One of our hire customers rents welding kit to small fabrication shops by the week. They want a six-axis welding robot arm that stands on the floor and carries its own wire, feeder and torch. Plan on 400 a year. These arms get hard use: they're trucked about, run by beginners and driven into fixtures. A fitter has to get one back to its zero on site with hand tools, and a bump shouldn't write off a big part.

It has to carry 10 kg at the flange, torch included, with the centre of mass up to 100 mm ahead of the flange and 50 mm off its axis. Reach is 1454 mm from the turret's axis to the wrist centre. I want 150°/s or better on the three main axes, 150° each way at the turret, 180° each way at the flange, and repeatability within ±0.1 mm. It welds at 300 A with 1.2 mm wire from 15 kg spools to EN ISO 544. Nothing should snag near the torch. Body to IP54, and no more than 210 kg without the wire, because of their cranes. Their cabinets supply 220 V three-phase and 3 kW. Their risers have four M16 threads on a 270 mm square and two 12 mm dowels, one 100 ahead and 145 left of centre, the other diagonally opposite. Their tooling needs a 62 mm spigot, a 44 mm bore, eight M4 on a 56 mm circle and a 4 mm pin.

Build cost should stay under 9,000 dollars without the cabinet. We have the usual machine shop with grinding, gear cutting and sheet metal. Around us are moulders, forges, extruders, foundries of every sort, printing bureaus, platers and heat treaters. Drives can be bought in.

## Design

The shoulder is the joint to size first. With the arm level and stretched, the payload sits 610 + 670 + 94 + 100 = 1474 mm from J2, so it alone asks 10 × 9.81 × 1.474 = 145 N m. With the arm's own weight I estimate about 540 N m. At the wrist, the load sits 94 + 100 = 194 mm ahead of J5 and 50 mm off the axis. That is a lever of 200 mm, or 20 N m. J4 sees the same when the wrist is bent square. J6 needs 10 × 9.81 × 0.05 = 4.9 N m.

**Getting the torch cable to the torch**

A torch cable strapped outside the forearm is cheap, but it is what catches on fixtures. I run it through the roll axis, between the two beams of a forked forearm and through the flange. The cable is 22 mm thick, or 24 with the second insulating sleeve over it. It gets a 50 mm sleeve at J4 and the 44 mm flange bore at J6.

That decides where the wrist motors go. Behind the elbow they would drive through two nested tubes. At some 12 mm of diameter each, those would cut the 50 mm way to 26, too tight for a 24 mm cable that has to bend and twist. Instead, two 150 W servos lie crosswise in the forearm and drive by belts in its beams. They weigh 1.4 kg together, which costs J2 about 14 N m.

J5 is a strain wave unit in the wrist, bolted to the near beam, with a ball bearing in the far beam. J6 goes by belt to a cross shaft on the J5 axis, then through a 2:1 bevel pair and a 17:81 spur pair round the hollow flange. An eccentric sleeve and shims set the backlash. With 0.01 mm left in each mesh, the flange has about 1.3 minutes of arc. J6's motor must turn along when J5 moves, which the controller has to handle.

The turret needs a clear centre too. A motor in line with J1 would force the harness round the outside, so I use a hollow reducer with the motor 98 mm off the axis. A 23:75 gear pair joins them. The harness rises through a lined tube and takes J1's turn as twist. The wrist motors' leads take J4's turn in a loose coil round the roll shaft.

**Torque from ratio, not from bigger motors**

The cabinet gives 3 kW, which J1 and J2 use up at 1.5 kW each. At 150°/s a joint turns at 25 rpm, so a 3000 rpm motor allows at most 120:1.

- J1: 32.54 × 75/23 = 106:1. The motor gives 4.8 × 106 = 509 N m before losses, and no gravity acts on it.
- J2: 101:1 and 7.2 N m give 727 N m before losses. I count on 610, against about 540.
- J3: 107.66:1, limited by its reducer to 245 N m. Gravity asks an estimated 166.
- J4: 94:1, limited to 43 N m by its reducer. J5: 122:1, limited to 34. The load and the links' own weight ask less than 30 of either, by my estimate.
- J6: 29:1, 12 N m against 4.9.

J1 to J3 are cycloidal, because they take the shocks of a crash. J4 and J5 are strain wave units, for low weight and, at J4, a large bore. A balancer at J2 would ease its motor, but it adds mass, cost and a part to service. The motor holds the arm without one.

Six M14 screws join the lower arm to J2. At 88 kN each, friction of 0.12 and a mean radius of 48 mm, they hold 3.0 kN m by friction, against a peak of 1.83.

**Iron below, aluminium above**

A kilogram costs J2 about 3 N m at the middle of the lower arm, 6 at the elbow and 12.6 at the wrist. So base, turret and lower arm are ductile iron, which is stiff and cheap. Elbow, forearm and wrist are A356, heat treated to T6 before milling.

At 400 a year, sand casting suits them all. Pressure dies for the aluminium would need far more pieces to pay back, and weldments would need jigs, stress relief and much fitting. Sand asks for draft, rounded corners, room for cores and mostly 3 mm of stock on machined faces. Walls start at about 10 mm in the base, 7 in the lower arm and 6 in the forearm.

Sheet covers and the brackets of feeder and spool are mostly cut by laser, and bent where needed. Spur gears are hobbed from 16MnCr5 and case hardened. The drives' steel shafts are turned and their seats ground. The feeder's two hoods are one part, and so are the two wrist motors' plates. Servos, reducers, bearings, belts, seals, wire drive and shock sensor are bought.

**Crashes, and finding zero again**

A sensor in the torch opens the stop circuit when the torch is hit. J2 and J3 have polyurethane buffers. At J1 the stop is a soft S355 pin standing in the base, with a polyurethane sleeve round its top. It yields at 31.9³/6 × 345 / 60 = 31 kN, about half of what shears one of the M12 stop screws that hit it. Its socket lies in a boss 92 mm wide, because one of 52 mm would leave only 10 mm of iron beside the pin. It bends up to 17 mm along its slot, is drawn out by its M8 thread and is replaced.

Zero is found mechanically. An 8 mm pin goes through reamed holes across J1, J2 and J3, a 4 mm pin across J5 and a key across J4. At J6 the torch comes off its flange, and a gauge spans the flange's 4 mm pin and a hole in the head.

**Keeping 300 A off the arm**

The feeder's drive stands on an insulating foot, and its case on an 8 mm acetal pad. A laminate disc, 14 mm between its faces, parts torch and flange. Inside the neck the current runs in a copper tube of 10 by 6.8 mm. That is 42 mm², or 7 A/mm² at 300 A. An insulating sleeve lies round it.

From the turret up, the wire conduit and the welding cable run outside to the feeder behind the elbow. That keeps stiff lines out of the arm and makes them quick to change, but they can still be caught there, as can the harness conduit where it loops past J2 and J3. Their loops have to be traced through the whole travel, and tied closer or guarded where they stand out.

**Building and servicing it**

The J1 reducer goes under the turret, and the turret onto the base. Then come J2, the lower arm, the elbow with its drives, the forearm and the wrist. Harness, covers, feeder, spool and torch follow. The wrist comes out of its fork without drilling: shaft and dowel have pull threads, the centring bush has a collar and the far pivot has jacking threads.

**Check against the brief**

- Payload 10 kg: met on holding torque at J4 to J6. J2 and J3 rest on my estimates of the arm's weight and are to be tested. J2 has the least left, about 12%.
- Reach: met, 175 + 610 + 670 = 1455 mm, against 1454.
- Speed: met. At 3000 rpm, which is J2's top speed and the rated speed of J1 and J3, J3 is slowest at 167°/s. J1, held back for its stop, still makes 150. J2's motor is rated at 2000 rpm, so a lift at full stretch above 119°/s uses its short-time torque.
- Travel: met, ±167° at the turret and ±210° at the flange, against 150° and 180°.
- Repeatability ±0.1 mm: to be tested.
- 300 A: to be tested for heating over a long seam.
- Wire: met. The drive takes 0.8 to 1.2 mm, and the 50.2 mm hub fits every EN ISO 544 bore from 50.5 mm. The common 15 kg spool is 300 mm across, and a guard that only clears 290 would shut it out, so the guard has 310 mm inside. J3's motor, the widest part that J2 swings past on that side, ends 199 mm from the arm's plane, and the spool starts at 215.
- Snagging near the torch: missed in part. The cable runs inside the forearm and the flange, but it is open above and below between the beams. Between torch mount and sensor it would be exposed for another 66 mm, together with the sensor's thin lead, so a slotted aluminium sleeve lies round both. With one screw out it slides forward. Its front stays open round the sensor, which has to tilt. Covers must close the fork, and how far they can has to be worked out from the wrist's swing and the cable's bow.
- IP54: to be tested.
- Mass: met, 171 kg of arm and an estimated 12 kg of feeder, torch and spool holder make 183 kg without wire, against 210.
- Supply: 220 V met. The 3 kW is to be tested, since all six motors add up to 4.7 kW if they ever pull together. The controller has to slow such moves to stay within 3 kW, a limit that isn't in the model yet.
- Riser and tool faces: met. The base has four M16 clearance holes on a 270 mm square and 12 mm dowel holes at 100 and 145 mm; the flange has the 62 mm spigot, 44 mm bore, eight M4 on 56 mm and 4 mm pin.
- Zero on site: met, with pins, a key and a gauge, though J6's gauge needs the torch taken off.
- Bumps: met at J1's stop, not shown elsewhere. What J2's 4 mm and J3's 2.5 mm of polyurethane pass on to the castings has to be worked out from the arm's energy, then tested. J1's pin absorbs 31 kN × 17 mm, about 530 J. I estimate 320 to 350 J at 150°/s but 400 to 440 J at J1's full 169°/s, so J1's drive holds it to 150°/s. Even then a motor that still pushes with its peak of 1200 N m adds 1200 × 0.017 / 0.18 = 113 J. That makes up to 463 J. A 28 mm pin would yield at 21 kN and take only 360 J, about 100 too few.
- Trucks and cranes: not shown. Lifting eyes, and a folded pose held for the road, aren't in the model and must be added before release.
- Cost: not costed, so the 9,000 dollars stay open until every part is priced. Sand castings, shared parts, catalogue drives and no balancer serve it.

The weak spot still open is the torch cable. With the wrist half bent it takes a radius of about 80 mm between the beams, by my estimate, and a tighter one at the ends of J5's travel, while J4 and J6 twist it. Its maker has to say whether it stands that; if not, the cable or J5's travel must change. It will be a wear part. Worn through, it could put welding current on the arm, so a second insulating sleeve, 1 mm of polyurethane, covers it from J4 to the flange. A bend and twist test has to set when both are changed.

**A fork still open and a live cable that wears**

The model that follows has no covers on the fork, no lifting eyes and no folded pose held for the road. Its release waits for them, and first for the cable's bend and twist test, since a worn cable can hurt someone.

design.py (build123d, millimetres) builds the pieces and their assembly, and ends with product, the parts list, where each made piece names the folder of its shop programs. Its other words: bodies: what moves as one, the first standing still; joins: how the copies of a body hold; joints: a tree, each at 0 in the pose drawn; stops: copies that meet at the end of a range; couples: gears, screws, belts and cables; springs: their two ends; cables: drawn only; order: each copy with the way it comes from, and how far; show: about six seconds of the product at work; stands: false if it is held, hung or bolted down; mounted: what a wall, door or bench holds; yearly: how many are made in a year; spec: the ratings, loads, sizes and flows of such a product; drives: what moves each axis; tools: tool points with their payload. Part 1 of 6:

FILE: design.py
"""Six-axis hollow-wrist welding robot, 10 kg, 1454 mm reach, with spool, wire feeder and torch."""

import math
from bisect import bisect
from functools import cache
from itertools import accumulate
from typing import NamedTuple

from build123d import *


# ---------------------------------------------------------------- words for the size lists
PITCH = {2.5: 0.45, 3: 0.5, 4: 0.7, 5: 0.8, 6: 1, 8: 1.25, 10: 1.5, 12: 1.75, 14: 2, 16: 2}
CLEAR = {3: 3.4, 4: 4.5, 5: 5.5, 6: 6.6, 8: 9, 10: 11, 12: 13.5, 14: 15.5, 16: 18}
TAP_DRILL = {2.5: 2.05, 3: 2.5, 4: 3.3, 5: 4.2, 6: 5, 8: 6.8, 10: 8.5, 12: 10.2, 14: 12, 16: 14}
CENTRE = [(0, 0)]
PRESSURE_ANGLE, BACKLASH = 20, 0.05  # of all gears; the backlash in modules
SET_BACKLASH = 0.005  # of each of the four J6 gears, once the eccentric and the shims are set: 1.3 minutes of arc at the flange


class Holes(NamedTuple):
    """Holes at places on a face whose z points out of the metal. kind: drill, tap, ream, jig (reamed to its point in a jig), or spot (flat-bottomed); fine: a thread's pitch, if it isn't coarse."""
    name: str
    face: Plane
    at: list
    d: float
    depth: float
    kind: str = "drill"
    through: bool = False
    fine: float = 0


class Bore(NamedTuple):
    """Round, flat-bottomed recesses. fit: an H7 seat; cored: the hole that is there before; lead: the chamfer at the mouth."""
    name: str
    face: Plane
    at: list
    d: float
    depth: float
    fit: bool = False
    cored: float = 0
    lead: float = 0


class Pocket(NamedTuple):
    """A milled pocket, window or slot."""
    name: str
    face: Plane
    shape: list
    depth: float


class Flat(NamedTuple):
    """A pad or rim that is faced down to its plane. rim: its width, if the middle is open."""
    name: str
    face: Plane
    shape: list
    stock: float
    rim: float = 0


class Groove(NamedTuple):
    """A ring groove in a face, by its mean diameter."""
    name: str
    face: Plane
    d: float
    width: float
    depth: float


def up(z, x=0, y=0):
    return Plane((x, y, z), (1, 0, 0), (0, 0, 1))


def down(z, x=0, y=0):
    """A face that looks down; its y runs against the piece's."""
    return Plane((x, y, z), (1, 0, 0), (0, 0, -1))


def ahead(x, y=0, z=0):
    """A face that looks along +x; places on it are (y, z)."""
    return Plane((x, y, z), (0, 1, 0), (1, 0, 0))


def astern(x, y=0, z=0):
    """A face that looks along -x; places on it are (y, -z)."""
    return Plane((x, y, z), (0, 1, 0), (-1, 0, 0))


def near(y, x=0, z=0):
    """A face that looks along -y; places on it are (x, z)."""
    return Plane((x, y, z), (1, 0, 0), (0, -1, 0))


def far(y, x=0, z=0):
    """A face that looks along +y; places on it are (x, -z)."""
    return Plane((x, y, z), (1, 0, 0), (0, 1, 0))


def polar(r, angle, x=0, y=0):
    return x + r * math.cos(math.radians(angle)), y + r * math.sin(math.radians(angle))


def circle_of(d, count, start=0):
    return [polar(d / 2, start + 360 * k / count) for k in range(count)]


def grid(xs, ys):
    return [(x, y) for x in xs for y in ys]


def flipped(places):
    return [(x, -y) for x, y in places]


def corners(*points):
    """A shape is a list of circles (x, y, r) that its outline wraps anticlockwise; r is negative in a hollow.
    This gives them for a polygon with rounded corners (x, y, radius)."""
    circles = []
    for before, (x, y, r), after in zip(points[-1:] + points[:-1], points, points[1:] + points[:1]):
        a, b = math.atan2(y - before[1], x - before[0]), math.atan2(after[1] - y, after[0] - x)
        turn = (b - a + math.pi) % math.tau - math.pi
        r = math.copysign(r, turn)
        circles.append((*polar(r / math.cos(turn / 2), math.degrees(a + turn / 2) + 90, x, y), r))
    return circles


def oblong(x0, x1, y0, y1, r):
    return corners((x0, y0, r), (x1, y0, r), (x1, y1, r), (x0, y1, r))


def disc(d, x=0, y=0):
    return [(x, y, d / 2)]


def hexagon(across_flats, r=0.0):
    return corners(*((*polar(across_flats / math.sqrt(3), 60 * k), r) for k in range(6)))


def mirrored(shape):
    return [(x, -y, r) for x, y, r in reversed(shape)]


def clearance(taps, top, bottom=0.0):
    """The through holes, from z = top to bottom, that go with some threads."""
    return Holes(f"holes for M{taps.d:g}", up(top), taps.at, CLEAR[taps.d], top - bottom, through=True)


def mating(pin, face, through=0.0):
    """The hole that takes the free half of a dowel, in the face opposite: a little deeper, or through a wall that thick."""
    return Holes("dowel hole", face, flipped(pin.at), pin.d, through or pin.depth + 1, "ream", bool(through))


def grease_outlet(face, place, wall, d=8):
    """A drilled way through the wall, and the thread of its plug."""
    return Holes("grease outlet", face, [place], TAP_DRILL[d], wall, through=True), Holes("plug thread", face, [place], d, 1.5 * d, "tap")


def stepped(start, *lengths, edge=0.0):
    """One side of a turned outline from z = start: (diameter, to z) for each length; edge: the lead-in at both ends, negative in a bore."""
    side = [(d / 2, z) for (d, end), (_, begin) in zip(lengths, ((0, start), *lengths)) for z in (begin, end)]
    if edge:
        (r0, z0), (r1, z1) = side[0], side[-1]
        side = [(r0 - edge, z0), (r0, z0 + abs(edge)), *side[1:-1], (r1, z1 - abs(edge)), (r1 - edge, z1)]
    return side


def sleeve(start, outside, bore, edge=0.0, lead=0.0):
    """A turned outline from its outside and its bore, both as lengths (diameter, to z)."""
    return stepped(start, *outside, edge=edge) + stepped(start, *bore, edge=-lead)[::-1]


def ring(bore, d, z0, z1, edge=0.0, lead=0.0):
    return sleeve(z0, [(d, z1)], [(bore, z1)], edge, lead)


def strip(line, t, radius):
    """The section of a bent sheet: one face follows the line, the metal lies to its left; radius is the inside one, unless a point has its own."""
    headings = [math.degrees(math.atan2(b[1] - a[1], b[0] - a[0])) for a, b in zip(line, line[1:])]
    one, other = [], []
    for (x, y, *own), a, b in zip(line, headings[:1] + headings, headings + headings[-1:]):
        point, r, turn = (x, y), own[0] if own else radius, (b - a + 180) % 360 - 180
        one.append((*point, (r + t * (turn > 0)) * bool(turn)))
        other.append((*polar(t / math.cos(math.radians(turn / 2)), a + turn / 2 + 90, *point), (r + t * (turn < 0)) * bool(turn)))
    return corners(*one, *other[::-1])


def wrap(shape, inset=0.0, least=0.3):
    """The arcs of a shape's outline, drawn in by inset: (centre x, centre y, r, heading in, turn), angles in degrees."""
    if len(shape) == 1:
        return [(*shape[0][:2], shape[0][2] - inset, 90, 360)]
    headings = [math.degrees(math.atan2(y1 - y0, x1 - x0) - math.asin((r1 - r0) / math.hypot(x1 - x0, y1 - y0)))
                for (x0, y0, r0), (x1, y1, r1) in zip(shape, shape[1:] + shape[:1])]
    arcs = []
    for (x, y, r), a, b in zip(shape, headings[-1:] + headings[:-1], headings):
        turn = (b - a) % 360 if r > 0 else -((a - b) % 360) if r < 0 else (b - a + 180) % 360 - 180
        left = r - inset if not inset else max(r - inset, least) if r > 0 else min(r - inset, -least)  # a corner stays round
        arcs.append((*polar(round(left - r + inset, 9) / math.cos(math.radians(turn / 2)), a + turn / 2 + 90, x, y), left, a, turn))
    return arcs


def inside(shape, wall, least=6):
    return [arc[:3] for arc in wrap(shape, wall, least)]


def slot(x0, y0, x1, y1, width):
    return [(x0, y0, width / 2), (x1, y1, width / 2)]


def on_arc(arc, part):
    x, y, r, heading, turn = arc
    return polar(r, heading + part * turn - 90, x, y)


# ---------------------------------------------------------------- axes and pose
J2_X, J2_Z, LOWER_ARM, ELBOW_RISE, FOREARM = 175, 430, 610, 200, 640
LEAN, PITCH_UP, WRIST_DOWN = 22.8, 27, 67.5  # lower arm back from upright, forearm above level, wrist against the forearm
STOCK = 3  # on faces that are machined
SPOT = 1.5  # on the seats of screw heads
FIT = 0.04  # comes off a spigot
SLIP = 0.02  # comes off a ground seat that slides in
TIGHT = 0.01  # of a pressed seat, which is finished to suit its measured mate; a flat or key carries the torque
RUBBER_FIT = 0.25  # by which shaft seals and sealing caps are larger than their bores, DIN 3760
SNUG = 0.007  # the same for a miniature bearing
WARM_TIGHT = {58: 0.03, 125: 0.06}  # of a bearing's seat in aluminium, by its diameter: 0.01 is left at 60 C
NIP = 0.04  # by which a cap clamps a bearing's ring, through a shim chosen to suit the measured ring
PIN, PIN_L, SMALL_PIN, SMALL_PIN_L = 6, 16, 4, 12  # dowels that clock the joints
DIAMOND_LAND = 0.2  # of its diameter: a dowel beside a pilot or a round dowel is a diamond pin, whose two lands clock the joint and leave the distance between them free
ZERO_PIN = 8  # a mastering pin goes through two reamed holes across each joint to restore its zero; the wrist's is a small pin
GAP = 0.3  # between the parts of a bought unit
# In the arm's frames x runs along the link, y lies in the plane of the arm and z points to the side that carries the lower arm.
WORLD = Location()
SHOULDER = near(0, J2_X, J2_Z).location
ARM = SHOULDER * Rot(Z=90 + LEAN)
ELBOW = ARM * Pos(LOWER_ARM, 0) * Rot(Z=PITCH_UP - 90 - LEAN)
FORE = ELBOW * Pos(0, ELBOW_RISE)
ROLL = FORE * ahead(0).location  # z along J4
WRIST = FORE * Pos(FOREARM, 0) * Rot(Z=-WRIST_DOWN)
TOOL = WRIST * ahead(0).location  # z along J6
OVER = Rot(X=180)


# ---------------------------------------------------------------- bought drives, to catalogue sizes
class Servo(NamedTuple):
    """AC servo with brake and absolute encoder: flange face on z = 0, shaft along +z, its key or flat on +x."""
    sold_as: str
    grams: float
    frame: float
    flange: float
    spigot: float
    spigot_h: float
    bolt_circle: float
    bolt: float
    stator_end: float
    brake_end: float
    cap: float
    length: float
    shaft: float
    shaft_l: float
    key: float
    plugs: tuple


SERVO_130 = Servo("AC servo motor 130 frame, 220 V 1.5 kW, 4.8 N m, 3000 rpm", 7100, 130, 12, 110, 6, 145, 8, 92, 128, 78, 149, 22, 55, 8, (23, 12))
SERVO_130_LONG = SERVO_130._replace(sold_as="AC servo motor 130 frame, 220 V 1.5 kW, 7.2 N m at 2000 rpm, 3000 rpm at most", grams=8400, stator_end=106, brake_end=142, length=163)
SERVO_100 = Servo("AC servo motor 100 frame, 220 V 1 kW, 3.2 N m, 3000 rpm", 4600, 100, 10, 95, 3, 115, 8, 104, 140, 74, 164, 19, 55, 6, (23, 12))
SERVO_60 = Servo("AC servo motor 60 frame, 220 V 400 W, 1.27 N m, 5000 rpm", 1700, 60, 7, 50, 3, 70, 5, 72, 108, 54, 130, 14, 30, 0, (17, 12))
SERVO_40 = Servo("AC servo motor 40 frame, 220 V 150 W, 0.48 N m, 5000 rpm", 700, 40, 5, 30, 2.5, 46, 4, 64, 96, 37, 116, 8, 25, 0, (10, 8))
PLUG_L, PLUG_THREAD = {23: 48, 17: 34, 12: 34, 10: 20, 8: 20}, 7  # no power plug fits an encoder's socket
KEY_RISE, KEY_ROOM, SHAFT_FLAT = 3, 0.3, 0.5
SHAFT_END_TAP = Holes("shaft end thread", up(55), CENTRE, 6, 20, "tap")


def servo_sockets(servo):
    """Where the power and the encoder plug sit; the smallest motor has them on its end."""
    if servo is SERVO_40:
        return [down(-servo.length - 1, x) for x in (-9, 9)]
    return [ahead(servo.frame / 2 + 5, 0, -(servo.stator_end + servo.brake_end) / 2), ahead(servo.cap / 2 + 6, 0, -(servo.brake_end + servo.length) / 2)]


class Cycloidal(NamedTuple):
    """Two-stage cycloidal reducer: seat of the case's flange on z = 0, output along +z."""
    sold_as: str
    ratio: float
    grams: float
    pilot: float
    pilot_l: float
    flange: float
    flange_t: float
    bolt_circle: float
    bolts: int
    bolt: float
    carrier: float
    carrier_bolts: list
    carrier_bolt: float
    servo: Servo
    motor_z: float
    dowel: tuple
    grease_way: tuple


SEAT_Z, CARRIER_Z, INPUT_END = 35, 80, 33  # seats and output faces of J2 and J3, from the plane of the arm
J2_UNIT = Cycloidal("cycloidal reducer size 80N, 101:1, 784 N m, carrier tapped to order", 101, 9300, 160, 24, 189, 24, 174, 16, 8, 128,
                    [polar(r, a + side) for side in (0, 180) for r, a in ((50, -101), (43, -67), (50, -33))], 14, SERVO_130_LONG, -65, polar(45, 23), (-47, -16))
J3_UNIT = Cycloidal("cycloidal reducer size 25N, 107.66:1, 245 N m, carrier tapped to order", 107.66, 3800, 113, 20, 133, 20, 123, 16, 5, 96,
                    [polar(r, a + side) for side in (0, 180) for r, a in ((38, 58), (35, 90), (38, 122))], 10, SERVO_100, -70, (-32, 0), (31, 4))
O_CORD, O_GROOVE, O_DEPTH, PILOT_RING_Z = 2, 2.5, 1.5, -8
MOTOR_BOLT_L = 25
SPIGOT_RING = 80  # mean diameter of the O-ring under a motor's spigot
SPIGOT_ROOM, SPIGOT_GROOVE = 0.15, 1.4  # under the spigot, so that the flange seats first; depth of that ring's groove


def motor_seat(face, servo, cored):
    """Spigot recess, O-ring groove and threads for a servo."""
    deep = servo.spigot_h + SPIGOT_ROOM
    return (Bore("motor spigot", face, CENTRE, servo.spigot, deep, True, cored, 0.5), Groove("O-ring groove", face.offset(-deep), SPIGOT_RING, O_GROOVE, SPIGOT_GROOVE),
            Holes("motor threads", face, circle_of(servo.bolt_circle, 4, 45), servo.bolt, MOTOR_BOLT_L - servo.flange + 2, "tap"))


def case_seat(face, unit, cored):
    """Pilot bore, threads and dowel hole for a reducer's case."""
    return (Bore("reducer pilot", face, CENTRE, unit.pilot, unit.pilot_l + 1, True, cored, 0.5),
            Holes("reducer threads", face, circle_of(unit.bolt_circle, unit.bolts, 180 / unit.bolts), unit.bolt, 18, "tap"), mating(case_pin(unit), face))


def case_pin(unit):
    return Holes("dowel hole", down(0), [(unit.bolt_circle / 2, 0)], PIN, PIN_L / 2, "ream")


def carrier_pin(unit):
    return Holes("dowel hole", up(CARRIER_Z - SEAT_Z), [unit.dowel], PIN, PIN_L / 2, "ream")


def pilot_ring(unit):
    """The mean diameter of the O-ring in the pilot's groove."""
    return unit.pilot - 2 * O_DEPTH + O_CORD


def carrier_taps(unit):
    return Holes("carrier threads", up(CARRIER_Z - SEAT_Z), unit.carrier_bolts, unit.carrier_bolt, 26, "tap")


class Belt(NamedTuple):
    """HTD 3M belt from a motor's pulley to the driven one; heading: of that line; turn: of the driven pulley."""
    small: int
    large: int
    teeth: int
    heading: float
    turn: float = 0


J4_BELT, J5_BELT, J6_BELT = Belt(48, 90, 144, 90), Belt(20, 30, 193, -13.5), Belt(20, 60, 248, -12, -WRIST_DOWN)
BELT_PITCH, BELT_WIDTH, BELT_BACK, BELT_LAND = 3, 9, 0.8, 0.38
BELT_TOOTH = [(-0.9, 0), (-0.5, 1.1), (0.5, 1.1), (0.9, 0)]
PULLEY_FACE, PULLEY_FLANGE, PULLEY_HUB, PULLEY_GROOVE, GROOVE_SUNK = 10.3, 1.2, 7.5, 2, 0.28
SET_SCREW_Z = -PULLEY_FACE / 2 - PULLEY_FLANGE - PULLEY_HUB / 2


def pitch_radius(teeth):
    return teeth * BELT_PITCH / math.tau


def belt_span(belt):
    """The distance between the pulleys that the belt's length gives."""
    r1, r2, span = pitch_radius(belt.small), pitch_radius(belt.large), belt.teeth * BELT_PITCH / 2
    for _ in range(20):
        a = math.asin((r1 - r2) / span)
        span = (belt.teeth * BELT_PITCH - r1 * (math.pi + 2 * a) - r2 * (math.pi - 2 * a)) / (2 * math.cos(a))
    return span


def belt_run(belt):
    """The slope and length of a straight run, and how far along the belt a tooth lies."""
    a = math.asin((pitch_radius(belt.small) - pitch_radius(belt.large)) / belt_span(belt))
    run = belt_span(belt) * math.cos(a)
    return a, run, (run + pitch_radius(belt.large) * (math.pi / 2 - a - math.radians(belt.turn - belt.heading))) % BELT_PITCH


def motor_turn(belt):
    """The turn of the motor's pulley that lays its grooves on the belt's teeth."""
    a, _, tooth = belt_run(belt)
    return Rot(Z=belt.heading + 90 - math.degrees(a + tooth / pitch_radius(belt.small)))


def pulley_grooves(teeth, top, depth):
    return Holes("grooves", up(top), circle_of(2 * (pitch_radius(teeth) - BELT_LAND - GROOVE_SUNK), teeth), PULLEY_GROOVE, depth, through=True)


def pulley_tap(bore, recess=0):
    hub = (recess or bore) / 2 + 5
    return Holes("set screw thread", ahead(hub, 0, SET_SCREW_Z), CENTRE, 4, hub - bore / 2 + 1, "tap", True)


# ---------------------------------------------------------------- standard parts: head diameter, head height, key
HEADS = {"ISO4762": {3: (5.5, 3, 2.5), 4: (7, 4, 3), 5: (8.5, 5, 4), 6: (10, 6, 5), 8: (13, 8, 6), 10: (16, 10, 8), 12: (18, 12, 10), 14: (21, 14, 12)},
         "ISO7380": {3: (5.7, 1.65, 2), 4: (7.6, 2.2, 2.5), 5: (9.5, 2.75, 3), 8: (14, 4.4, 5)},
         "ISO4026": {4: (0, 0, 2), 6: (0, 0, 3), 8: (0, 0, 4), 10: (0, 0, 5)}}
CLINCH_HOLE, BUFFER_STUD = 4.2, (16, 18)
WASHERS = {4: (4.3, 9, 0.8), 6: (6.4, 12, 1.6)}  # ISO 7089, under the screws that bear on the forearm's aluminium
ARM_WASHERS = {"J2": (15, 24, 2.5), "J3": (10.5, 18, 1.6)}  # hardened, ISO 7092
BLOCK, BLOCK_H, BLOCK_FOOT, BLOCK_SCREWS = oblong(-20, 20, -30, 30, 3), 30, 4, [(0, -36), (0, 36)]  # connector block

# ---------------------------------------------------------------- base
DRUM_D, DRUM_TOP, STOP_TOP, BASE_WALL = 322, 148, 150, 10
SOLE_Z, FOOT_Z = 9, 25
DECK_Z, DECK_T, DECK_RING = 52, 12, 6  # seat of the J1 carrier
FOOT_REAR, FOOT_HALF, FOOT_GAP = -187, 163, 40
BOX_REAR, BOX_TOP, BOX_HALF, BOX_NECK, BOX_STEP = -292, 142, 160, 108, -214
ANCHOR_SQUARE = 270
BOX_SIDE = [(BOX_REAR - STOCK - 2, BOX_HALF, 9), (BOX_STEP, BOX_HALF, 18), (FOOT_REAR + 4, BOX_NECK, 25), (-120, BOX_NECK, 45), (-92, 128, 9), (-60, BOX_NECK, 9)]  # its neck blends into the drum
BOX = corners(*((x, -y, r) for x, y, r in BOX_SIDE), *BOX_SIDE[::-1])
BOX_ROOM = corners((-280, -148, 10), (-220, -148, 10), (-190, -96, 35), (-100, -96, 10), (-100, 96, 10), (-190, 96, 35), (-220, 148, 10), (-280, 148, 10))
STOP_RIB = oblong(-246, -150, -9, 9, 6)
STOP_PIN_D, STOP_PIN_AT, STOP_PIN_FOOT, STOP_SLOT_Z, STOP_SWING = 32, (-180, 0), 50, 90, 17
J1_BUFFER, J1_BUFFER_Z, J1_BUFFER_TIGHT = (22, STOP_PIN_D, 13.5), 141, 0.6  # the sleeve is stretched onto the pin
STOP_PIN_TOP = J1_BUFFER_Z + J1_BUFFER[2]
STOP_PIN = sleeve(STOP_PIN_FOOT, [(STOP_PIN_D - 0.1, J1_BUFFER_Z), (J1_BUFFER[0], STOP_PIN_TOP)], [(0, STOP_PIN_TOP)], 0.8)
STOP_PIN_TAP = Holes("pull thread", up(STOP_PIN_TOP), CENTRE, 8, 10, "tap")
J1_ZERO_AT, BASE_EARTH_AT = (-234, 0), (-235, 80)
CONNECTOR_FACE = Plane((BOX_REAR, 0, 75), (0, 1, 0), (-1, 0, 0))
CONNECTOR_WINDOW = oblong(-134, 134, -47, 47, 12)
BATTERY_TOP = up(BOX_TOP, -246, -76)
BATTERY_WINDOW, BATTERY_LID, LID_SINK = oblong(-31, 27, -50, 50, 6), oblong(-40, 36, -60, 60, 9), 2.5
FLOOR = [(-278, -149, 9), (-222, -149, 9), (-184, -118, -8), (-122, -118, -8), (0, 0, 160), (-122, 118, -8), (-184, 118, -8), (-222, 149, 9), (-278, 149, 9)]
DECK_HOLE = 80

BASE_SOLE = Flat("feet", down(0), oblong(FOOT_REAR - 2, FOOT_HALF + 2, -FOOT_HALF - 2, FOOT_HALF + 2, 5), STOCK)
ANCHORS = grid(*[(-ANCHOR_SQUARE / 2, ANCHOR_SQUARE / 2)] * 2)
ANCHOR_HOLES = Holes("anchor holes for M16", down(0), ANCHORS, 18, FOOT_Z + 1, through=True)
ANCHOR_SPOTS = Holes("anchor spot faces", up(FOOT_Z), ANCHORS, 32, 2, "spot")
ANCHOR_DOWELS = Holes("dowel holes", down(0), [(100, -145), (-100, 145)], 12, FOOT_Z + 1, "ream", True)
BASE_CLAMP_HOLES = Holes("clamping holes", up(FOOT_Z), grid((-168,), (-145, 145)) + grid((150,), (-98, 98)), 9, FOOT_Z + STOCK, through=True)
FLOOR_TAPS = Holes("floor plate threads", down(SOLE_Z), [*(polar(155, a) for a in (-90, -54, -18, 18, 54, 90)), *grid((-250,), (-153, 153)), *grid((-160,), (-102, 102))], 4, 9, "tap")
J1_SEAT = Bore("seat of the J1 carrier", up(DECK_Z + DECK_RING), CENTRE, 160, DECK_RING, True, DECK_HOLE - 4, 1)
J1_SEAT_HOLES = Holes("holes for the carrier bolts", up(DECK_Z + DECK_RING), circle_of(128, 12, 15), CLEAR[8], DECK_RING + DECK_T, through=True)
J1_CARRIER_PIN = Holes("dowel hole", down(DECK_Z), [(64, 0)], PIN, PIN_L / 2, "ream")
J1_SEAT_PIN = mating(J1_CARRIER_PIN, up(DECK_Z), DECK_T)
STOP_SLOT = Pocket("slot of the stop pin", up(STOP_TOP, *STOP_PIN_AT), slot(0, -STOP_SWING, 0, STOP_SWING, STOP_PIN_D + 0.5), STOP_TOP - STOP_SLOT_Z)
STOP_RELIEF = Pocket("way of the stop screws", STOP_SLOT.face, oblong(-5, 19, -20, 20, 8.5), 7)  # their heads follow the pin through the rib
STOP_SOCKET = Holes("socket of the stop pin", up(STOP_SLOT_Z), [STOP_PIN_AT], STOP_PIN_D, STOP_SLOT_Z - STOP_PIN_FOOT, "spot")
# Fresh grease is pumped in at the foot of the drum, rises through the J1 reducer and its gears, and drives the old out at the turret's vents.
J1_GREASE_Y, J1_INLET_Z, J1_INLET_RIB = 66, 43, 17
J1_INLET_FACE = far(DRUM_D / 2, 0, J1_INLET_Z)
J1_INLET = Holes("grease inlet", J1_INLET_FACE, CENTRE, TAP_DRILL[10], DRUM_D / 2 - J1_GREASE_Y - 2)
J1_INLET_TAP = Holes("plug thread", J1_INLET_FACE, CENTRE, 10, 15, "tap")
J1_GREASE_WAY = Holes("grease way", up(DECK_Z), [(0, J1_GREASE_Y)], 8, DECK_Z - J1_INLET_Z + 3)
J1_GREASE_GROOVE = Groove("O-ring groove", up(DECK_Z, 0, J1_GREASE_Y), 14, O_GROOVE, O_DEPTH)
BASE_ZERO = Holes("mastering hole", up(STOP_TOP), [J1_ZERO_AT], ZERO_PIN, 8, "ream")
BASE_EARTH_SPOT = Holes("bare seat of the earth lug", down(BOX_TOP - BASE_WALL), flipped([BASE_EARTH_AT]), 30, 2, "spot")
BASE_EARTH_TAP = Holes("earth thread", up(BOX_TOP), [BASE_EARTH_AT], 6, BASE_WALL, "tap", True)
LID_SEAT = Pocket("battery lid seat", BATTERY_TOP, inside(BATTERY_LID, -0.5), LID_SINK)
LID_TAPS = Holes("battery lid threads", BATTERY_TOP.offset(-LID_SINK), grid((-26, 22), (-55, 55)), 4, BASE_WALL - LID_SINK, "tap", True)
BASE_REAR = Flat("connector face", CONNECTOR_FACE, oblong(-162, 162, -69, 69, 2), STOCK + 3)
CONNECTOR_TAPS = Holes("connector plate threads", CONNECTOR_FACE, grid((-141, -47, 47, 141), (-57, 57)), 5, 8, "tap")

COVER_T, CONNECTOR_T = 2, 4
FLOOR_HOLES = Holes("screw holes", up(COVER_T), FLOOR_TAPS.at, CLEAR[4], COVER_T, through=True)
CONNECTOR_PLATE = oblong(-158, 158, -65, 65, 5)
HAN_X, HAN_Y, HAN_CUT, HAN_SCREWS = (-62, -2), -3, oblong(-18, 18, -32, 32, 2), grid((-16, 16), (-41.5, 41.5))  # size 10B bulkhead housings
HAN_LEVER = corners((22, 9, 4), (36, 9, 4), (47, 30, 6), (45, 44, 5), (30, 49, 4), (24, 42, 2), (35, 36, 3), (34, 26, 5))
HAN_TAPS = Holes("socket threads", up(CONNECTOR_T), [(x + dx, HAN_Y + dy) for x in HAN_X for dx, dy in HAN_SCREWS], 4, CONNECTOR_T, "tap", True)
WELD_INLET, GAS_INLETS = (-112, 15), [(55, -20), (55, 15)]
EARTH_TAP = Holes("earth thread", up(CONNECTOR_T), [(100, 15)], 6, CONNECTOR_T, "tap", True)
LUG_T, LUG_ARM, LOCK_WASHER_T = 0.8, 11, 1.6
TERMINAL_D, TERMINAL_STUD, NIPPLE_STUD = 26, 16, 12
BOARD, BOARD_T, BOARD_SCREWS, STANDOFF = oblong(-27, 23, -45, 45, 3), 1.6, grid((-22, 18), (-40, 40)), 8
CELLS_X, CELL_END, HOLDER_PEGS = (-11.5, 7.5), 26, ((-6, -23.25), (6, 23.25))  # two AA holders

# ---------------------------------------------------------------- turret
SKIRT_Z, TUB_FLOOR, TUB_RIM, TUB_WALL, TUB_NEAR, TUB_FAR, TUB_REAR = 157, 167, 284, 10, -160, 184, -220
LIP_Z = STOP_TOP + 2.5
TUB_BACK = ((TUB_REAR + 2, TUB_FAR, 86), (TUB_REAR - 1.5, 0, 30), (TUB_REAR + 1.5, TUB_NEAR, 58))  # with its draft
TUB = corners(*TUB_BACK, (96, TUB_NEAR, 16), (96, 60, 16), (24, TUB_FAR, 40))
TUB_SIDE = corners((-240, 140, 20), (110, 140, 20), (110, 184, 20), (10, TUB_RIM + 2, 30), (-240, TUB_RIM + 2, 9))
FLARE = [(SKIRT_Z - 3, 0, 0, 182), (200, 5, 0, 182), (250, 25, 0, 181), (300, 60, 0, 172), (360, 110, 0, 150), (410, 146, 0, 125)]  # z, centre and radius of the front wall
FLARE_RIM = corners((-100, 140, 5), (300, 140, 5), (300, 338, 5), (222, 338, 60), (120, TUB_RIM + 1, 150), (-100, TUB_RIM + 1, 5))
HAUNCH = [(SKIRT_Z - 2, 0, 0, 180), (200, 14, 0, 168), (235, 50, -5, 138), (265, 76, -10, 106), (288, 89, -18, 75), (301, 95, -25, 50), (307, 97, -30, 28)]  # under the lower arm's hub
EAR_D, EAR_BACK, WEB_NEAR, WEB_FAR = 196, -30, 31, 17
EAR = [(88, 328, 16), (212, 318, 22), (J2_X, J2_Z, EAR_D / 2 - 2)]
WEB = corners((66, 150, 5), (300, 150, 5), (300, 345, 5), (84, 345, 5), (58, 296, 30), (24, 280, 2), (66, 240, 30))
NOSE = corners((205, 318, 5), (300, 318, 5), (300, 408, 5), (256, 408, 5))  # fills the corner between the ear and the front wall
J2_STOP_R, J2_STOP_TOP, J2_STOP_ANGLES, J2_STOP = 114, 58, (212, 270 + LEAN), oblong(90, 128, -14, 14, 4)  # cast blocks; the arm's buffer meets each 2 degrees beyond the range
J2_ZERO_R, J2_ZERO_ANGLE = 112, 96
J2_ZERO_AT = polar(J2_ZERO_R, J2_ZERO_ANGLE, J2_X, J2_Z)
ZERO_TAB, ZERO_TAB_Z = oblong(-246, -210, -9, 9, 4), (168, 187)
ZERO_TAB_SIDE = corners((-250, 160, 0), (-205, 160, 0), (-205, 198, 0), (TUB_REAR - 1, 198, 0), (TUB_REAR - 1, ZERO_TAB_Z[1], 8), (-250, ZERO_TAB_Z[1], 0))  # blends into the rear wall
TAIL_X, TAIL_Z = -175, 170  # the tub's floor steps up under its tail
SIDE_FACE = near(-163)
SIDE_COVER = corners((-163, 175, 24), (116, 175, 24), (12, 286, 24), (-163, 286, 6))
TOP_Z, TOP_FRONT = 287, -80
TOP_COVER = corners(*TUB_BACK, (TOP_FRONT, TUB_NEAR, 6), (TOP_FRONT, TUB_FAR, 6))
SPOOL_FACE, SPOOL_PADS, SPOOL_BOLT_Z = far(187), (-118, -52), (200, 258)
GEAR_MODULE, PINION_TEETH, CENTRE_TEETH = 2, 23, 75
J1_MOTOR_Y, J1_MOTOR_Z = GEAR_MODULE * (PINION_TEETH + CENTRE_TEETH) / 2, 180
J1_CASE_Z, J1_CASE_D, J1_CASE_TOP, GEAR_ROOM_Z = 104, 182, 120, 152
TURRET_BLOCK = (-118, -103)
J1_MOTOR_FACE = up(J1_MOTOR_Z, 0, J1_MOTOR_Y)

DRAINS = Holes("drain holes", down(SKIRT_Z - 1), [(-155, 70), (-155, -70), (-115, -132), (-140, 120), (128, -106)], 9, TUB_FLOOR - SKIRT_Z + 1, through=True)
J1_CASE_FLAT = Flat("seat of the J1 case", down(J1_CASE_Z), disc(232), STOCK + 2, 30)
J1_CASE_PILOT = Bore("J1 case pilot", down(J1_CASE_Z), CENTRE, J1_CASE_D, 20, True, 160, 0.5)
J1_CASE_GROOVE = Groove("O-ring groove", down(J1_CASE_Z), 189, O_GROOVE, O_DEPTH)
J1_CASE_TAPS = Holes("J1 case threads", down(J1_CASE_Z), circle_of(204, 8, 22.5), 8, 21, "tap")
J1_CASE_PIN = Holes("dowel hole", up(J1_CASE_Z), [(-102, 0)], PIN, PIN_L / 2, "ream")
J1_CASE_PIN_HOLE = mating(J1_CASE_PIN, down(J1_CASE_Z))
J1_ZERO = Holes("mastering hole", down(ZERO_TAB_Z[0]), [J1_ZERO_AT], ZERO_PIN, ZERO_TAB_Z[1] - ZERO_TAB_Z[0], "ream", True)
J1_SEAL_SEAT = Bore("seal seat", down(GEAR_ROOM_Z), CENTRE, 62, 8.5, True, 46, 0.5)
GLAND_Z, GLAND_TOP, GLAND_COLLAR = 170, 182, 62  # the harness leaves the base through a gland in a collar on the tub's floor
GLAND_SEAT = Bore("gland seat", J1_SEAL_SEAT.face.offset(-J1_SEAL_SEAT.depth), CENTRE, 50, GLAND_TOP - GEAR_ROOM_Z - J1_SEAL_SEAT.depth + 0.5, cored=46)
J1_STOP_SPOTS = Holes("stop screw seats", down(SKIRT_Z - 1), grid((172,), (-11, 11)), 19, 1, "spot")
J1_STOP_TAPS = Holes("stop screw threads", down(SKIRT_Z), J1_STOP_SPOTS.at, 12, 19, "tap")
J1_GREASE_TAPS = Holes("grease vent threads", up(TUB_FLOOR), [(-48, -42), (-62, -2)], 10, TUB_FLOOR - GEAR_ROOM_Z, "tap", True)
TURRET_BLOCK_TAPS = Holes("connector block threads", down(LIP_Z, *TURRET_BLOCK), BLOCK_SCREWS, 4, TUB_FLOOR - LIP_Z, "tap", True)
J1_MOTOR_PAD = Pocket("J1 motor seat", J1_MOTOR_FACE.offset(STOCK), oblong(-60, 60, -60, 60, 10.5), STOCK)
J1_MOTOR_SEAT = motor_seat(J1_MOTOR_FACE, SERVO_130, 58)
TOP_FLAT = Flat("top rim", up(TOP_Z), oblong(TUB_REAR - 4, TOP_FRONT + 5, TUB_NEAR - 8, TUB_FAR + 2, 2), STOCK + 3)
TOP_TAPS = Holes("top cover threads", up(TOP_Z), [(-215, -70), (-215, 70), (-175, -153), (-100, -155), (-100, 179), (-176, 167)], 4, 9, "tap")
J2_FACE = near(-SEAT_Z, J2_X, J2_Z)
J2_FLAT = Bore("seat of the J2 case", J2_FACE.offset(J2_STOP_TOP - SEAT_Z), CENTRE, EAR_D + 1, J2_STOP_TOP - SEAT_Z, cored=150)
J2_CASE_SEAT = case_seat(J2_FACE, J2_UNIT, 150)
J2_ZERO = Holes("mastering hole", near(-WEB_NEAR), [J2_ZERO_AT], ZERO_PIN, WEB_NEAR + 4, "ream", True)
SIDE_FLAT = Flat("side cover seat", SIDE_FACE, inside(SIDE_COVER, -2), STOCK)
SIDE_TAPS = Holes("side cover threads", SIDE_FACE, [(-121, 181), (-29, 181), (52, 181), (72, 213), (1, 279), (-156, 279), (-157, 215)], 4, 8, "tap")
NOTCH_AT, NOTCH_ANGLE, NOTCH_W, NOTCH_DEPTH, NOTCH_WALL = (45, 242), 43, 38, 41, 13
CONDUIT_NOTCH = Pocket("conduit notch", SIDE_FACE, slot(*polar(-12, NOTCH_ANGLE, *NOTCH_AT), *polar(12, NOTCH_ANGLE, *NOTCH_AT), NOTCH_W), NOTCH_DEPTH)
J2_MOTOR_FACE = far(-EAR_BACK, J2_X, J2_Z)
J2_MOTOR_PAD = Bore("J2 motor seat", J2_MOTOR_FACE.offset(STOCK), CENTRE, 182, STOCK, cored=56)
J2_MOTOR_SEAT = motor_seat(J2_MOTOR_FACE, J2_UNIT.servo, 56)
J2_OUTLET = grease_outlet(J2_MOTOR_FACE, (0, -70.5), 35)
SPOOL_TAPS = Holes("spool bracket threads", SPOOL_FACE, flipped(grid(SPOOL_PADS, SPOOL_BOLT_Z)), 8, 13, "tap", True)

# J1 drive: a hollow cycloidal reducer, turned by an offset motor through a spur pair
J1_RATIO, J1_FLANGE_Z, J1_INPUT_Z, J1_INPUT_PILOT = 32.54, 82, 128, 56
J1_CARRIER_TAPS = Holes("carrier threads", down(DECK_Z), J1_SEAT_HOLES.at, 8, 20, "tap")
J1_TUBE_TAPS = Holes("cable tube threads", down(DECK_Z), circle_of(59, 4, 45), 4, 9, "tap")
J1_INPUT_TAPS = Holes("centre gear threads", up(J1_INPUT_Z), circle_of(70, 6), 5, 7, "tap", True)
CENTRE_GEAR_W, PINION_W, PINION_L = 14, 16, 33
CENTRE_GEAR = ring(J1_INPUT_PILOT, GEAR_MODULE * (CENTRE_TEETH + 2), 0, CENTRE_GEAR_W, lead=0.5)
CENTRE_GEAR_HOLES = clearance(J1_INPUT_TAPS, CENTRE_GEAR_W)
PINION = sleeve(0, [(GEAR_MODULE * (PINION_TEETH + 2), PINION_W), (40, PINION_L)], [(SERVO_130.shaft, PINION_L)], lead=0.5)
PINION_TAP = Holes("set screw thread", ahead(20, 0, 25), CENTRE, 6, 6.5, "tap", True)
J1_SEAL, TUBE_BORE, TUBE_FLANGE, TUBE_L = (45, 62, 8), 40, 5, 113
CABLE_TUBE = sleeve(-TUBE_FLANGE, [(70, 0), (J1_SEAL[0], TUBE_L)], [(TUBE_BORE, TUBE_L)], 0.8, 1)
CABLE_TUBE_HOLES = Holes("screw holes", down(-TUBE_FLANGE), J1_TUBE_TAPS.at, CLEAR[4], TUBE_FLANGE, through=True)
TUBE_GROOVE = Groove("O-ring groove", down(DECK_Z), 50, O_GROOVE, O_DEPTH)
HARNESS = {"welding": (18, 10, 0), "power": (14, -9.5, 3.5), "signal": (11, 1, 13.6), "gas": (6, -8, -10), "air": (6, 0, -14.5)}  # diameter and place in the cable tube and its gland
HARNESS_LOOP = {"welding": (-72, 138, 178), "power": (-52, 120, 140), "signal": (-36, 105, 105), "gas": (-24, 94, 75), "air": (-14, 86, 50)}  # place in the clamp, radius, and where it turns in
HARNESS_CLAMP_X, HARNESS_CLAMP_Z, HARNESS_CLAMP, LINER_BORE = -172, 21, oblong(-8, 8, -94, 6, 2), 38.5
HARNESS_CLAMP_TAPS = Holes("foot threads", down(SOLE_Z, HARNESS_CLAMP_X), [(0, 88), (0, 0)], 4, 10, "tap")
GROMMET_AT, GROMMET_HOLE, BLANK_AT, BLANK_HOLE, WELD_CABLE_D = (-121, 260), 24, (-7, 258), 16, HARNESS["welding"][0]

# ---------------------------------------------------------------- lower arm
HUB_Z, ARM_PARTING, ARM_WALL = 76, 102, 7  # inner face of the hubs
ARM_ROWS = [(x, y0, y1, z0, z1, n, ARM_PARTING) for x, y0, y1, z0, z1, n in [
    (-99, -99, 101, HUB_Z, 128, (7, 6)), (12, -98, 101, HUB_Z, 131, (7, 6)), (50, -87, 103, HUB_Z, 138, (6, 6)), (101, -64, 104, 77, 151, (4.5, 6)),
    (159, -47, 106, 81, 164, (3.6, 6)), (214, -35, 107, 85, 170, (3.2, 6)), (318, -26, 106, 88, 172, (3, 5)), (418, -30, 100, 85, 166, (3.2, 6)),
    (464, -39, 95, 81, 157, (3.6, 6)), (511, -49, 91, 77, 145, (4.5, 6)), (555, -62, 86, HUB_Z, 134, (6, 6)), (600, -73, 80, HUB_Z, 126, (7, 6)), (686, -75, 78, HUB_Z, 124, (7, 6))]]
ARM_ENDS = dict(start=(99, "z"), end=(76, "z"), draft=2.5)
WINDOWS = [[(0, 0, 91), (134, 33, 44)], [(491, 31, 42), (LOWER_ARM, 2, 69)]]
HUB_FLOOR, WINDOW_FLOOR = 104, 92
HUBS = [(0, 0, 87), (LOWER_ARM, 0, 66)]
SADDLE_Z, SADDLES, SADDLE_SPAN = 106, [(146, 34), (481, 31)], 60
CLAMP_Z, CLAMPS, CLAMP_SPAN = 172, [(198, 31), (398, 34)], 38
J2_LUG = oblong(-124, -90, -13, 13, 4)
J2_BUFFER, J2_BUFFER_AT, J2_BUFFER_Z, ARM_ZERO_Z = (32, 22), polar(J2_STOP_R, 15), 60, 70
ARM_ZERO_AT = polar(J2_ZERO_R, J2_ZERO_ANGLE - 90 - LEAN)
J3_STOP_R, J3_LUG_Z, J3_LUG_ANGLES = 86, 39, (176.5, 161.5)  # the lug meets each of the elbow's buffers 2 to 3 degrees beyond the range
J3_LUG = slot(*polar(J3_STOP_R, J3_LUG_ANGLES[0], LOWER_ARM), *polar(J3_STOP_R, J3_LUG_ANGLES[1], LOWER_ARM), 21)
GREASE_PORTS = [J2_UNIT.grease_way, (LOWER_ARM + J3_UNIT.grease_way[0], J3_UNIT.grease_way[1])]  # inlets, each over the way through its carrier

ARM_PILOTS = [Bore("carrier pilot", down(HUB_Z - 1, x), CENTRE, unit.carrier, CARRIER_Z - HUB_Z + 1, True, 0, 0.5) for x, unit in ((0, J2_UNIT), (LOWER_ARM, J3_UNIT))]
ARM_RELIEFS = Bore("reliefs of the seats", down(CARRIER_Z), grid((0, LOWER_ARM), (0,)), 30, 1)
ARM_GROOVES = [Groove("O-ring groove", down(CARRIER_Z, x), unit.carrier - 5, O_GROOVE, O_DEPTH) for x, unit in ((0, J2_UNIT), (LOWER_ARM, J3_UNIT))]
ARM_BOLT_HOLES = [Holes("carrier bolt holes", up(HUB_FLOOR, x), unit.carrier_bolts, CLEAR[unit.carrier_bolt], HUB_FLOOR - HUB_Z + 1, through=True) for x, unit in ((0, J2_UNIT), (LOWER_ARM, J3_UNIT))]
ARM_BOLT_SPOTS = [Bore("spot faces", holes.face, holes.at, d, 2) for holes, d in zip(ARM_BOLT_HOLES, (25, 19))]
ARM_PINS = [mating(carrier_pin(unit), down(CARRIER_Z, x))._replace(kind="jig") for x, unit in ((0, J2_UNIT), (LOWER_ARM, J3_UNIT))]
ARM_ZEROS = [Holes("mastering hole", down(z), flipped([place]), ZERO_PIN, 8, "jig") for z, place in ((ARM_ZERO_Z, ARM_ZERO_AT), (J3_LUG_Z, polar(J3_STOP_R, sum(J3_LUG_ANGLES) / 2, LOWER_ARM)))]
J2_BUFFER_SEAT = Bore("buffer seat", down(J2_BUFFER_Z - 2), flipped([J2_BUFFER_AT]), 38, 2)
J2_BUFFER_TAP = Holes("buffer thread", down(J2_BUFFER_Z), J2_BUFFER_SEAT.at, BUFFER_STUD[0], 28, "tap", True)
GREASE_TAPS = Holes("grease port threads", up(HUB_FLOOR), GREASE_PORTS, 10, HUB_FLOOR - HUB_Z + 1, "tap", True)
LUG_END = Pocket("end of the stop lug", up(ARM_PARTING), oblong(-134, -122, -19, 19, 4.5), 23)
SADDLE_TAPS = Holes("saddle threads", up(SADDLE_Z), [(x, y + side * SADDLE_SPAN / 2) for x, y in SADDLES for side in (-1, 1)], 6, 11, "tap")

ARM_CLAMP_HOLES = Holes("clamping holes", up(SADDLE_Z), SADDLE_TAPS.at, TAP_DRILL[6], 30, through=True)
CLAMP_FLATS = [Flat("clamp pad", up(CLAMP_Z, x, y), oblong(-11, 11, -30, 30, 3), 2) for x, y in CLAMPS]
CLAMP_TAPS = Holes("clamp threads", up(CLAMP_Z), [(x, y + side * CLAMP_SPAN / 2) for x, y in CLAMPS for side in (-1, 1)], 5, 18, "tap", True)

BAR_T, TIE_X, TIE_W = 3, 10.5, 4.8
SADDLE_T, SADDLE_W = 1.5, 16
SADDLE_LINE = [(-27, 0), (-WELD_CABLE_D / 2, 0), (-WELD_CABLE_D / 2, WELD_CABLE_D, 6), (WELD_CABLE_D / 2, WELD_CABLE_D, 6), (WELD_CABLE_D / 2, 0), (27, 0)]

# ---------------------------------------------------------------- elbow
BARREL_D, BARREL_REAR, BARREL_FRONT, STRUT_HALF = 146, 88, 258, 32
ROLL_AXIS = ahead(0, ELBOW_RISE)
FEEDER_SEAT = -82
STRUT = corners((FEEDER_SEAT - STOCK, -46, 10), (-45, -80, 30), (60, -80, 14), (252, 122, 20), (252, 190, 14), (94, 190, 14), (94, 118, 30), (58, 96, 30),
                (-55, 100, 12), (-57, 62, 12), (FEEDER_SEAT - STOCK, 46, 10))
STRUT_ROOM = corners((100, -25, 10), (222, 104, 10), (222, 160, 10), (140, 160, 10), (140, 122, 10), (66, 74, 10), (100, 24, 60))
STRUT_PANEL = corners((58, -56, 6), (232, 127, 6), (120, 140, 6), (100, 100, 6), (40, 60, 6))  # set back a little from the strut's front edge
STRUT_OUTLET = (128, 68, 44)
STRUT_LEADS = {"J3 power": (9, -8, -4, -4.5), "J3 encoder": (6, -6, 7, -21), "J4 power": (6, 4, 10, -13.5), "J4 encoder": (6, 11, 2, 5), "feeder": (6, 2, -11, 12.5),
               "gas": (6, 9, -7, 20)}  # diameter, place in the outlet's grommet, and lane where they pass the roll shaft side by side
DOME_Z, DOME_H, DOME_WALL = 74, 62, 4
DOME, DOME_SLOPE = oblong(90, 242, 112, 269, 42), 8  # its roof falls away from a crease over the roll axis
STRUT_LEDGE = oblong(112, 172, 88, 125, 5)
SNOUT_END, SNOUT_ANGLE, SNOUT_HALF, SNOUT_H = (90, 104), 47, 27, 58
SNOUT_FRAME = Plane((*SNOUT_END, 0), (*polar(1, SNOUT_ANGLE), 0), (0, 0, 1))
SNOUT = corners((0, -SNOUT_HALF, 19), (90, -SNOUT_HALF - 13, 19), (90, SNOUT_HALF + 13, 19), (0, SNOUT_HALF, 19))
DOME_SCREWS, DOME_SCALLOPS = [(133, 263), (176, 263), (236, 216), (236, 172), (185, 118), (96, 216), (96, 180)], (90, 90, 0, 0, -70, 180, 165)
TOP_PADS, TOP_PAD_Y, TOP_PAD_HALF = (124, 197), 281, 36
J4_MOTOR_Z, J4_PLATE = -belt_span(J4_BELT), 7
BELT_CASE = corners((73, 72, 32), (-73, 72, 32), (-73, -70, 32), (-42, -156, 24), (42, -156, 24), (73, -70, 32))  # (y, z) about the roll axis
BELT_CASE_H, BELT_CASE_WALL = 38, 4.5
BELT_CASE_SCREWS, BELT_CASE_SCALLOPS = [*grid((-56, 56), (55, -62)), (0, -149.5)], (-135, 170, -45, 10, 90)
J4_CASE_D, J4_BEARING, J4_BEARING_X = 113, (100, 125, 13), 232
STUDS, STUD_SLEEVE = [polar(J3_STOP_R, a) for a in (1, 84)], (12.2, 24, 18)

J3_FLAT = Flat("seat of the J3 case", up(SEAT_Z), disc(152), STOCK, 26)
J3_CASE_SEAT = case_seat(up(SEAT_Z), J3_UNIT, 103)
STUD_SPOTS = Holes("buffer seats", up(SEAT_Z + STOCK), STUDS, 32, STOCK, "spot")
STUD_TAPS = Holes("stop bolt threads", up(SEAT_Z), STUDS, 12, 25, "tap")
J3_ZERO = Holes("mastering hole", up(STRUT_HALF + 3), [polar(J3_STOP_R, 310)], ZERO_PIN, 2 * STRUT_HALF + 3, "ream", True)
ELBOW_CLAMP_HOLES = Holes("clamping holes", up(SEAT_Z), STUDS, 9, SEAT_Z + STRUT_HALF, through=True)
J3_OUTLET = grease_outlet(near(-80), (0, 5), 32)
DOME_FLAT = Flat("dome seat", up(DOME_Z), oblong(66, 246, 80, 273, 3), STOCK)
DOME_TAPS = Holes("dome threads", up(DOME_Z), DOME_SCREWS, 4, 10, "tap")
J3_MOTOR_FACE = down(-SEAT_Z)
J3_MOTOR_FLAT = Flat("J3 motor seat", J3_MOTOR_FACE, disc(152), STOCK, 56)
J3_MOTOR_SEAT = motor_seat(J3_MOTOR_FACE, SERVO_100, 46)
J4_REAR = astern(BARREL_REAR, ELBOW_RISE)
J4_REAR_FLAT = Pocket("belt case seat", J4_REAR.offset(6), oblong(-76, 82, -82, 162, 11), 6)
J4_MOTOR_SEAT = Pocket("J4 motor seat", down(-157, BARREL_REAR + J4_PLATE, ELBOW_RISE), oblong(0, 24, -48, 48, 10.5), 78)
J4_CASE_BORE = Bore("J4 reducer pilot", J4_REAR, CENTRE, J4_CASE_D, 47, True, J4_CASE_D - 2 * STOCK, 0.5)
J4_CASE_TAPS = Holes("J4 reducer threads", J4_REAR, circle_of(122, 8, 22.5), 4, 11, "tap")
J4_CASE_PIN = Holes("dowel hole", up(BARREL_REAR), [(61, 0)], SMALL_PIN, SMALL_PIN_L / 2, "ream")
J4_CASE_PIN_HOLE = mating(J4_CASE_PIN, J4_REAR)
BELT_CASE_TAPS = Holes("belt case threads", J4_REAR, flipped(BELT_CASE_SCREWS), 4, 13, "tap")
J4_MOTOR_HOLES = [(y, -J4_MOTOR_Z + z) for y, z in circle_of(SERVO_60.bolt_circle, 4, 45)]
J4_MOTOR_SLOTS = [Pocket("motor slot", J4_REAR, slot(y, z - 1.5, y, z + 1.5, w), J4_PLATE + 0.5) for y, z, w in [(0, -J4_MOTOR_Z, SERVO_60.spigot + 0.4), *((y, z, CLEAR[5]) for y, z in J4_MOTOR_HOLES)]]
SIGNAL_HOLE = Holes("lead hole", J4_REAR, [(30, -63)], 7, 20, through=True)
FEEDER_FLAT = Flat("feeder bracket seat", astern(FEEDER_SEAT), oblong(-52, 52, -34, 34, 3), STOCK)
FEEDER_TAPS = Holes("feeder bracket threads", astern(FEEDER_SEAT), grid((-28, 30), (-14, 18)), 6, 13, "tap")
J4_FRONT = ahead(BARREL_FRONT, ELBOW_RISE)
J4_FRONT_FLAT = Flat("front of the barrel", J4_FRONT, disc(BARREL_D + 2), STOCK + 1.5, 16)
J4_BEARING_SEAT = Bore("bearing and seal seat", J4_FRONT, CENTRE, J4_BEARING[1] - WARM_TIGHT[J4_BEARING[1]], BARREL_FRONT - J4_BEARING_X, True, J4_BEARING[1] - 2 * STOCK, 1)
J4_ZERO = Pocket("mastering slot", J4_FRONT, slot(-69.5, 0, -80, 0, 5), 5)  # takes a key together with the one in the forearm's root

DOME_RIM = Flat("rim", down(0), mirrored(DOME_FLAT.shape), STOCK)
DOME_SEAT_Z = 7
DOME_LEDGE = oblong(70, BARREL_REAR + 5, 116, 155, 3)  # closes the corner of the snout that overhangs the belt case's seat
DOME_SPOTS = Holes("screw seats", up(DOME_SEAT_Z + SPOT + 1), DOME_SCREWS, 8, SPOT + 1, "spot")
DOME_HOLES = Holes("screw holes", down(0), flipped(DOME_SCREWS), CLEAR[4], DOME_SEAT_Z + SPOT, through=True)
CONDUIT_D = 30
DOME_BLOCK = Plane(SNOUT_FRAME.location * down(50, 105).location)
DOME_BLOCK_TAPS = Holes("connector block threads", DOME_BLOCK, BLOCK_SCREWS, 4, 7, "tap")
SNOUT_MOUTH = Plane(SNOUT_FRAME.location * Pos(0, 0, 37) * Rot(Y=12) * ahead(0).location)
MOUTH_D, MOUTH_L = CONDUIT_D + 5, 14
BELT_CASE_RIM = Flat("rim", down(0), oblong(-75, 75, -158, 76, 3), STOCK)
BELT_CASE_SEAT_Z = 26
BELT_CASE_SPOTS = Holes("screw seats", up(BELT_CASE_SEAT_Z + SPOT + 1), flipped(BELT_CASE_SCREWS), 8, SPOT + 1, "spot")
BELT_CASE_HOLES = Holes("screw holes", down(0), BELT_CASE_SCREWS, CLEAR[4], BELT_CASE_SEAT_Z + SPOT, through=True)
SLEEVE_SEAT = Bore("sleeve seat", up(BELT_CASE_H), CENTRE, 54, BELT_CASE_WALL + 4, True, 0, 0.5)
SLEEVE_TAPS = Holes("sleeve threads", up(BELT_CASE_H), circle_of(63, 4), 3, BELT_CASE_WALL, "tap", True)
SOCKET_TAPS = Holes("socket threads", near(-74.1, 0, 12), [(4, 0), (31, 0)], 10, 10, "tap", True)

# ---------------------------------------------------------------- forearm
ROOT_X, ROOT_PLATE, BEAM_IN, BEAM_OUT, FORE_WALL = 260, 272, 72, 86, 6
BEAM = [(274, -6, 13), (303, -4, 14), (345, -17, -21), (385, -196, -200), (FOREARM - 1, -1, 57), (335, -198, 300), (288, 74, 27)]
ROOT_ROWS = [(266, -72, 72, -72, 72, 2, 0), (276, -66, 72, -73, 73, 2, 0), (292, -46, 74, -75, 75, 2.3, 0), (310, -29, 76, -77, 77, 2.6, 0), (354, -4, 80, -79, 79, 3.2, 0), (402, 10, 82, -80, 80, 3.8, 0)]
TUNNEL_R, TUNNEL_ROOF = 49, 29  # for the torch cable
CROTCH_X = 445  # its wall stands clear of the last bulkhead, with sand between them
FORK = corners((CROTCH_X, -47, 40), (505, -47, 60), (545, -BEAM_IN - 1, 50), (730, -BEAM_IN - 1, 8), (730, BEAM_IN + 1, 8), (545, BEAM_IN + 1, 50), (505, 47, 60), (CROTCH_X, 47, 40))  # (x, z)
COVER_SCREWS = [(308, 92), (409, 87), (511, 70), (609, 54), (688, -11), (589, -38), (483, -8), (381, 12), (296, -10), (269, 32)]
FORE_BOSSES, ZERO_MARK = [(470, 86), (474, -10)], oblong(FOREARM + 51, FOREARM + 63.5, -6, 17, 2)
PLATE_Z, PLATE_T, PLATE = 70, 4, oblong(-37, 37, -20, 20, 5)
BELT_Z = 90
J5_MOTOR = polar(belt_span(J5_BELT), 180 + J5_BELT.heading, FOREARM, 0)
J6_MOTOR = polar(belt_span(J6_BELT), 180 + J6_BELT.heading, FOREARM, 0)
BULKHEADS = (J6_MOTOR[0] - 31, (J5_MOTOR[0] + J6_MOTOR[0]) / 2, J5_MOTOR[0] + 31)
PLATE_SCREWS = grid((-31, 31), (-4, 10))
ROOT_FACE = astern(ROOT_X)
ROOT_BOLTS = [polar(40, a) for a in (65, -65, 115, -115, 155, -155)]
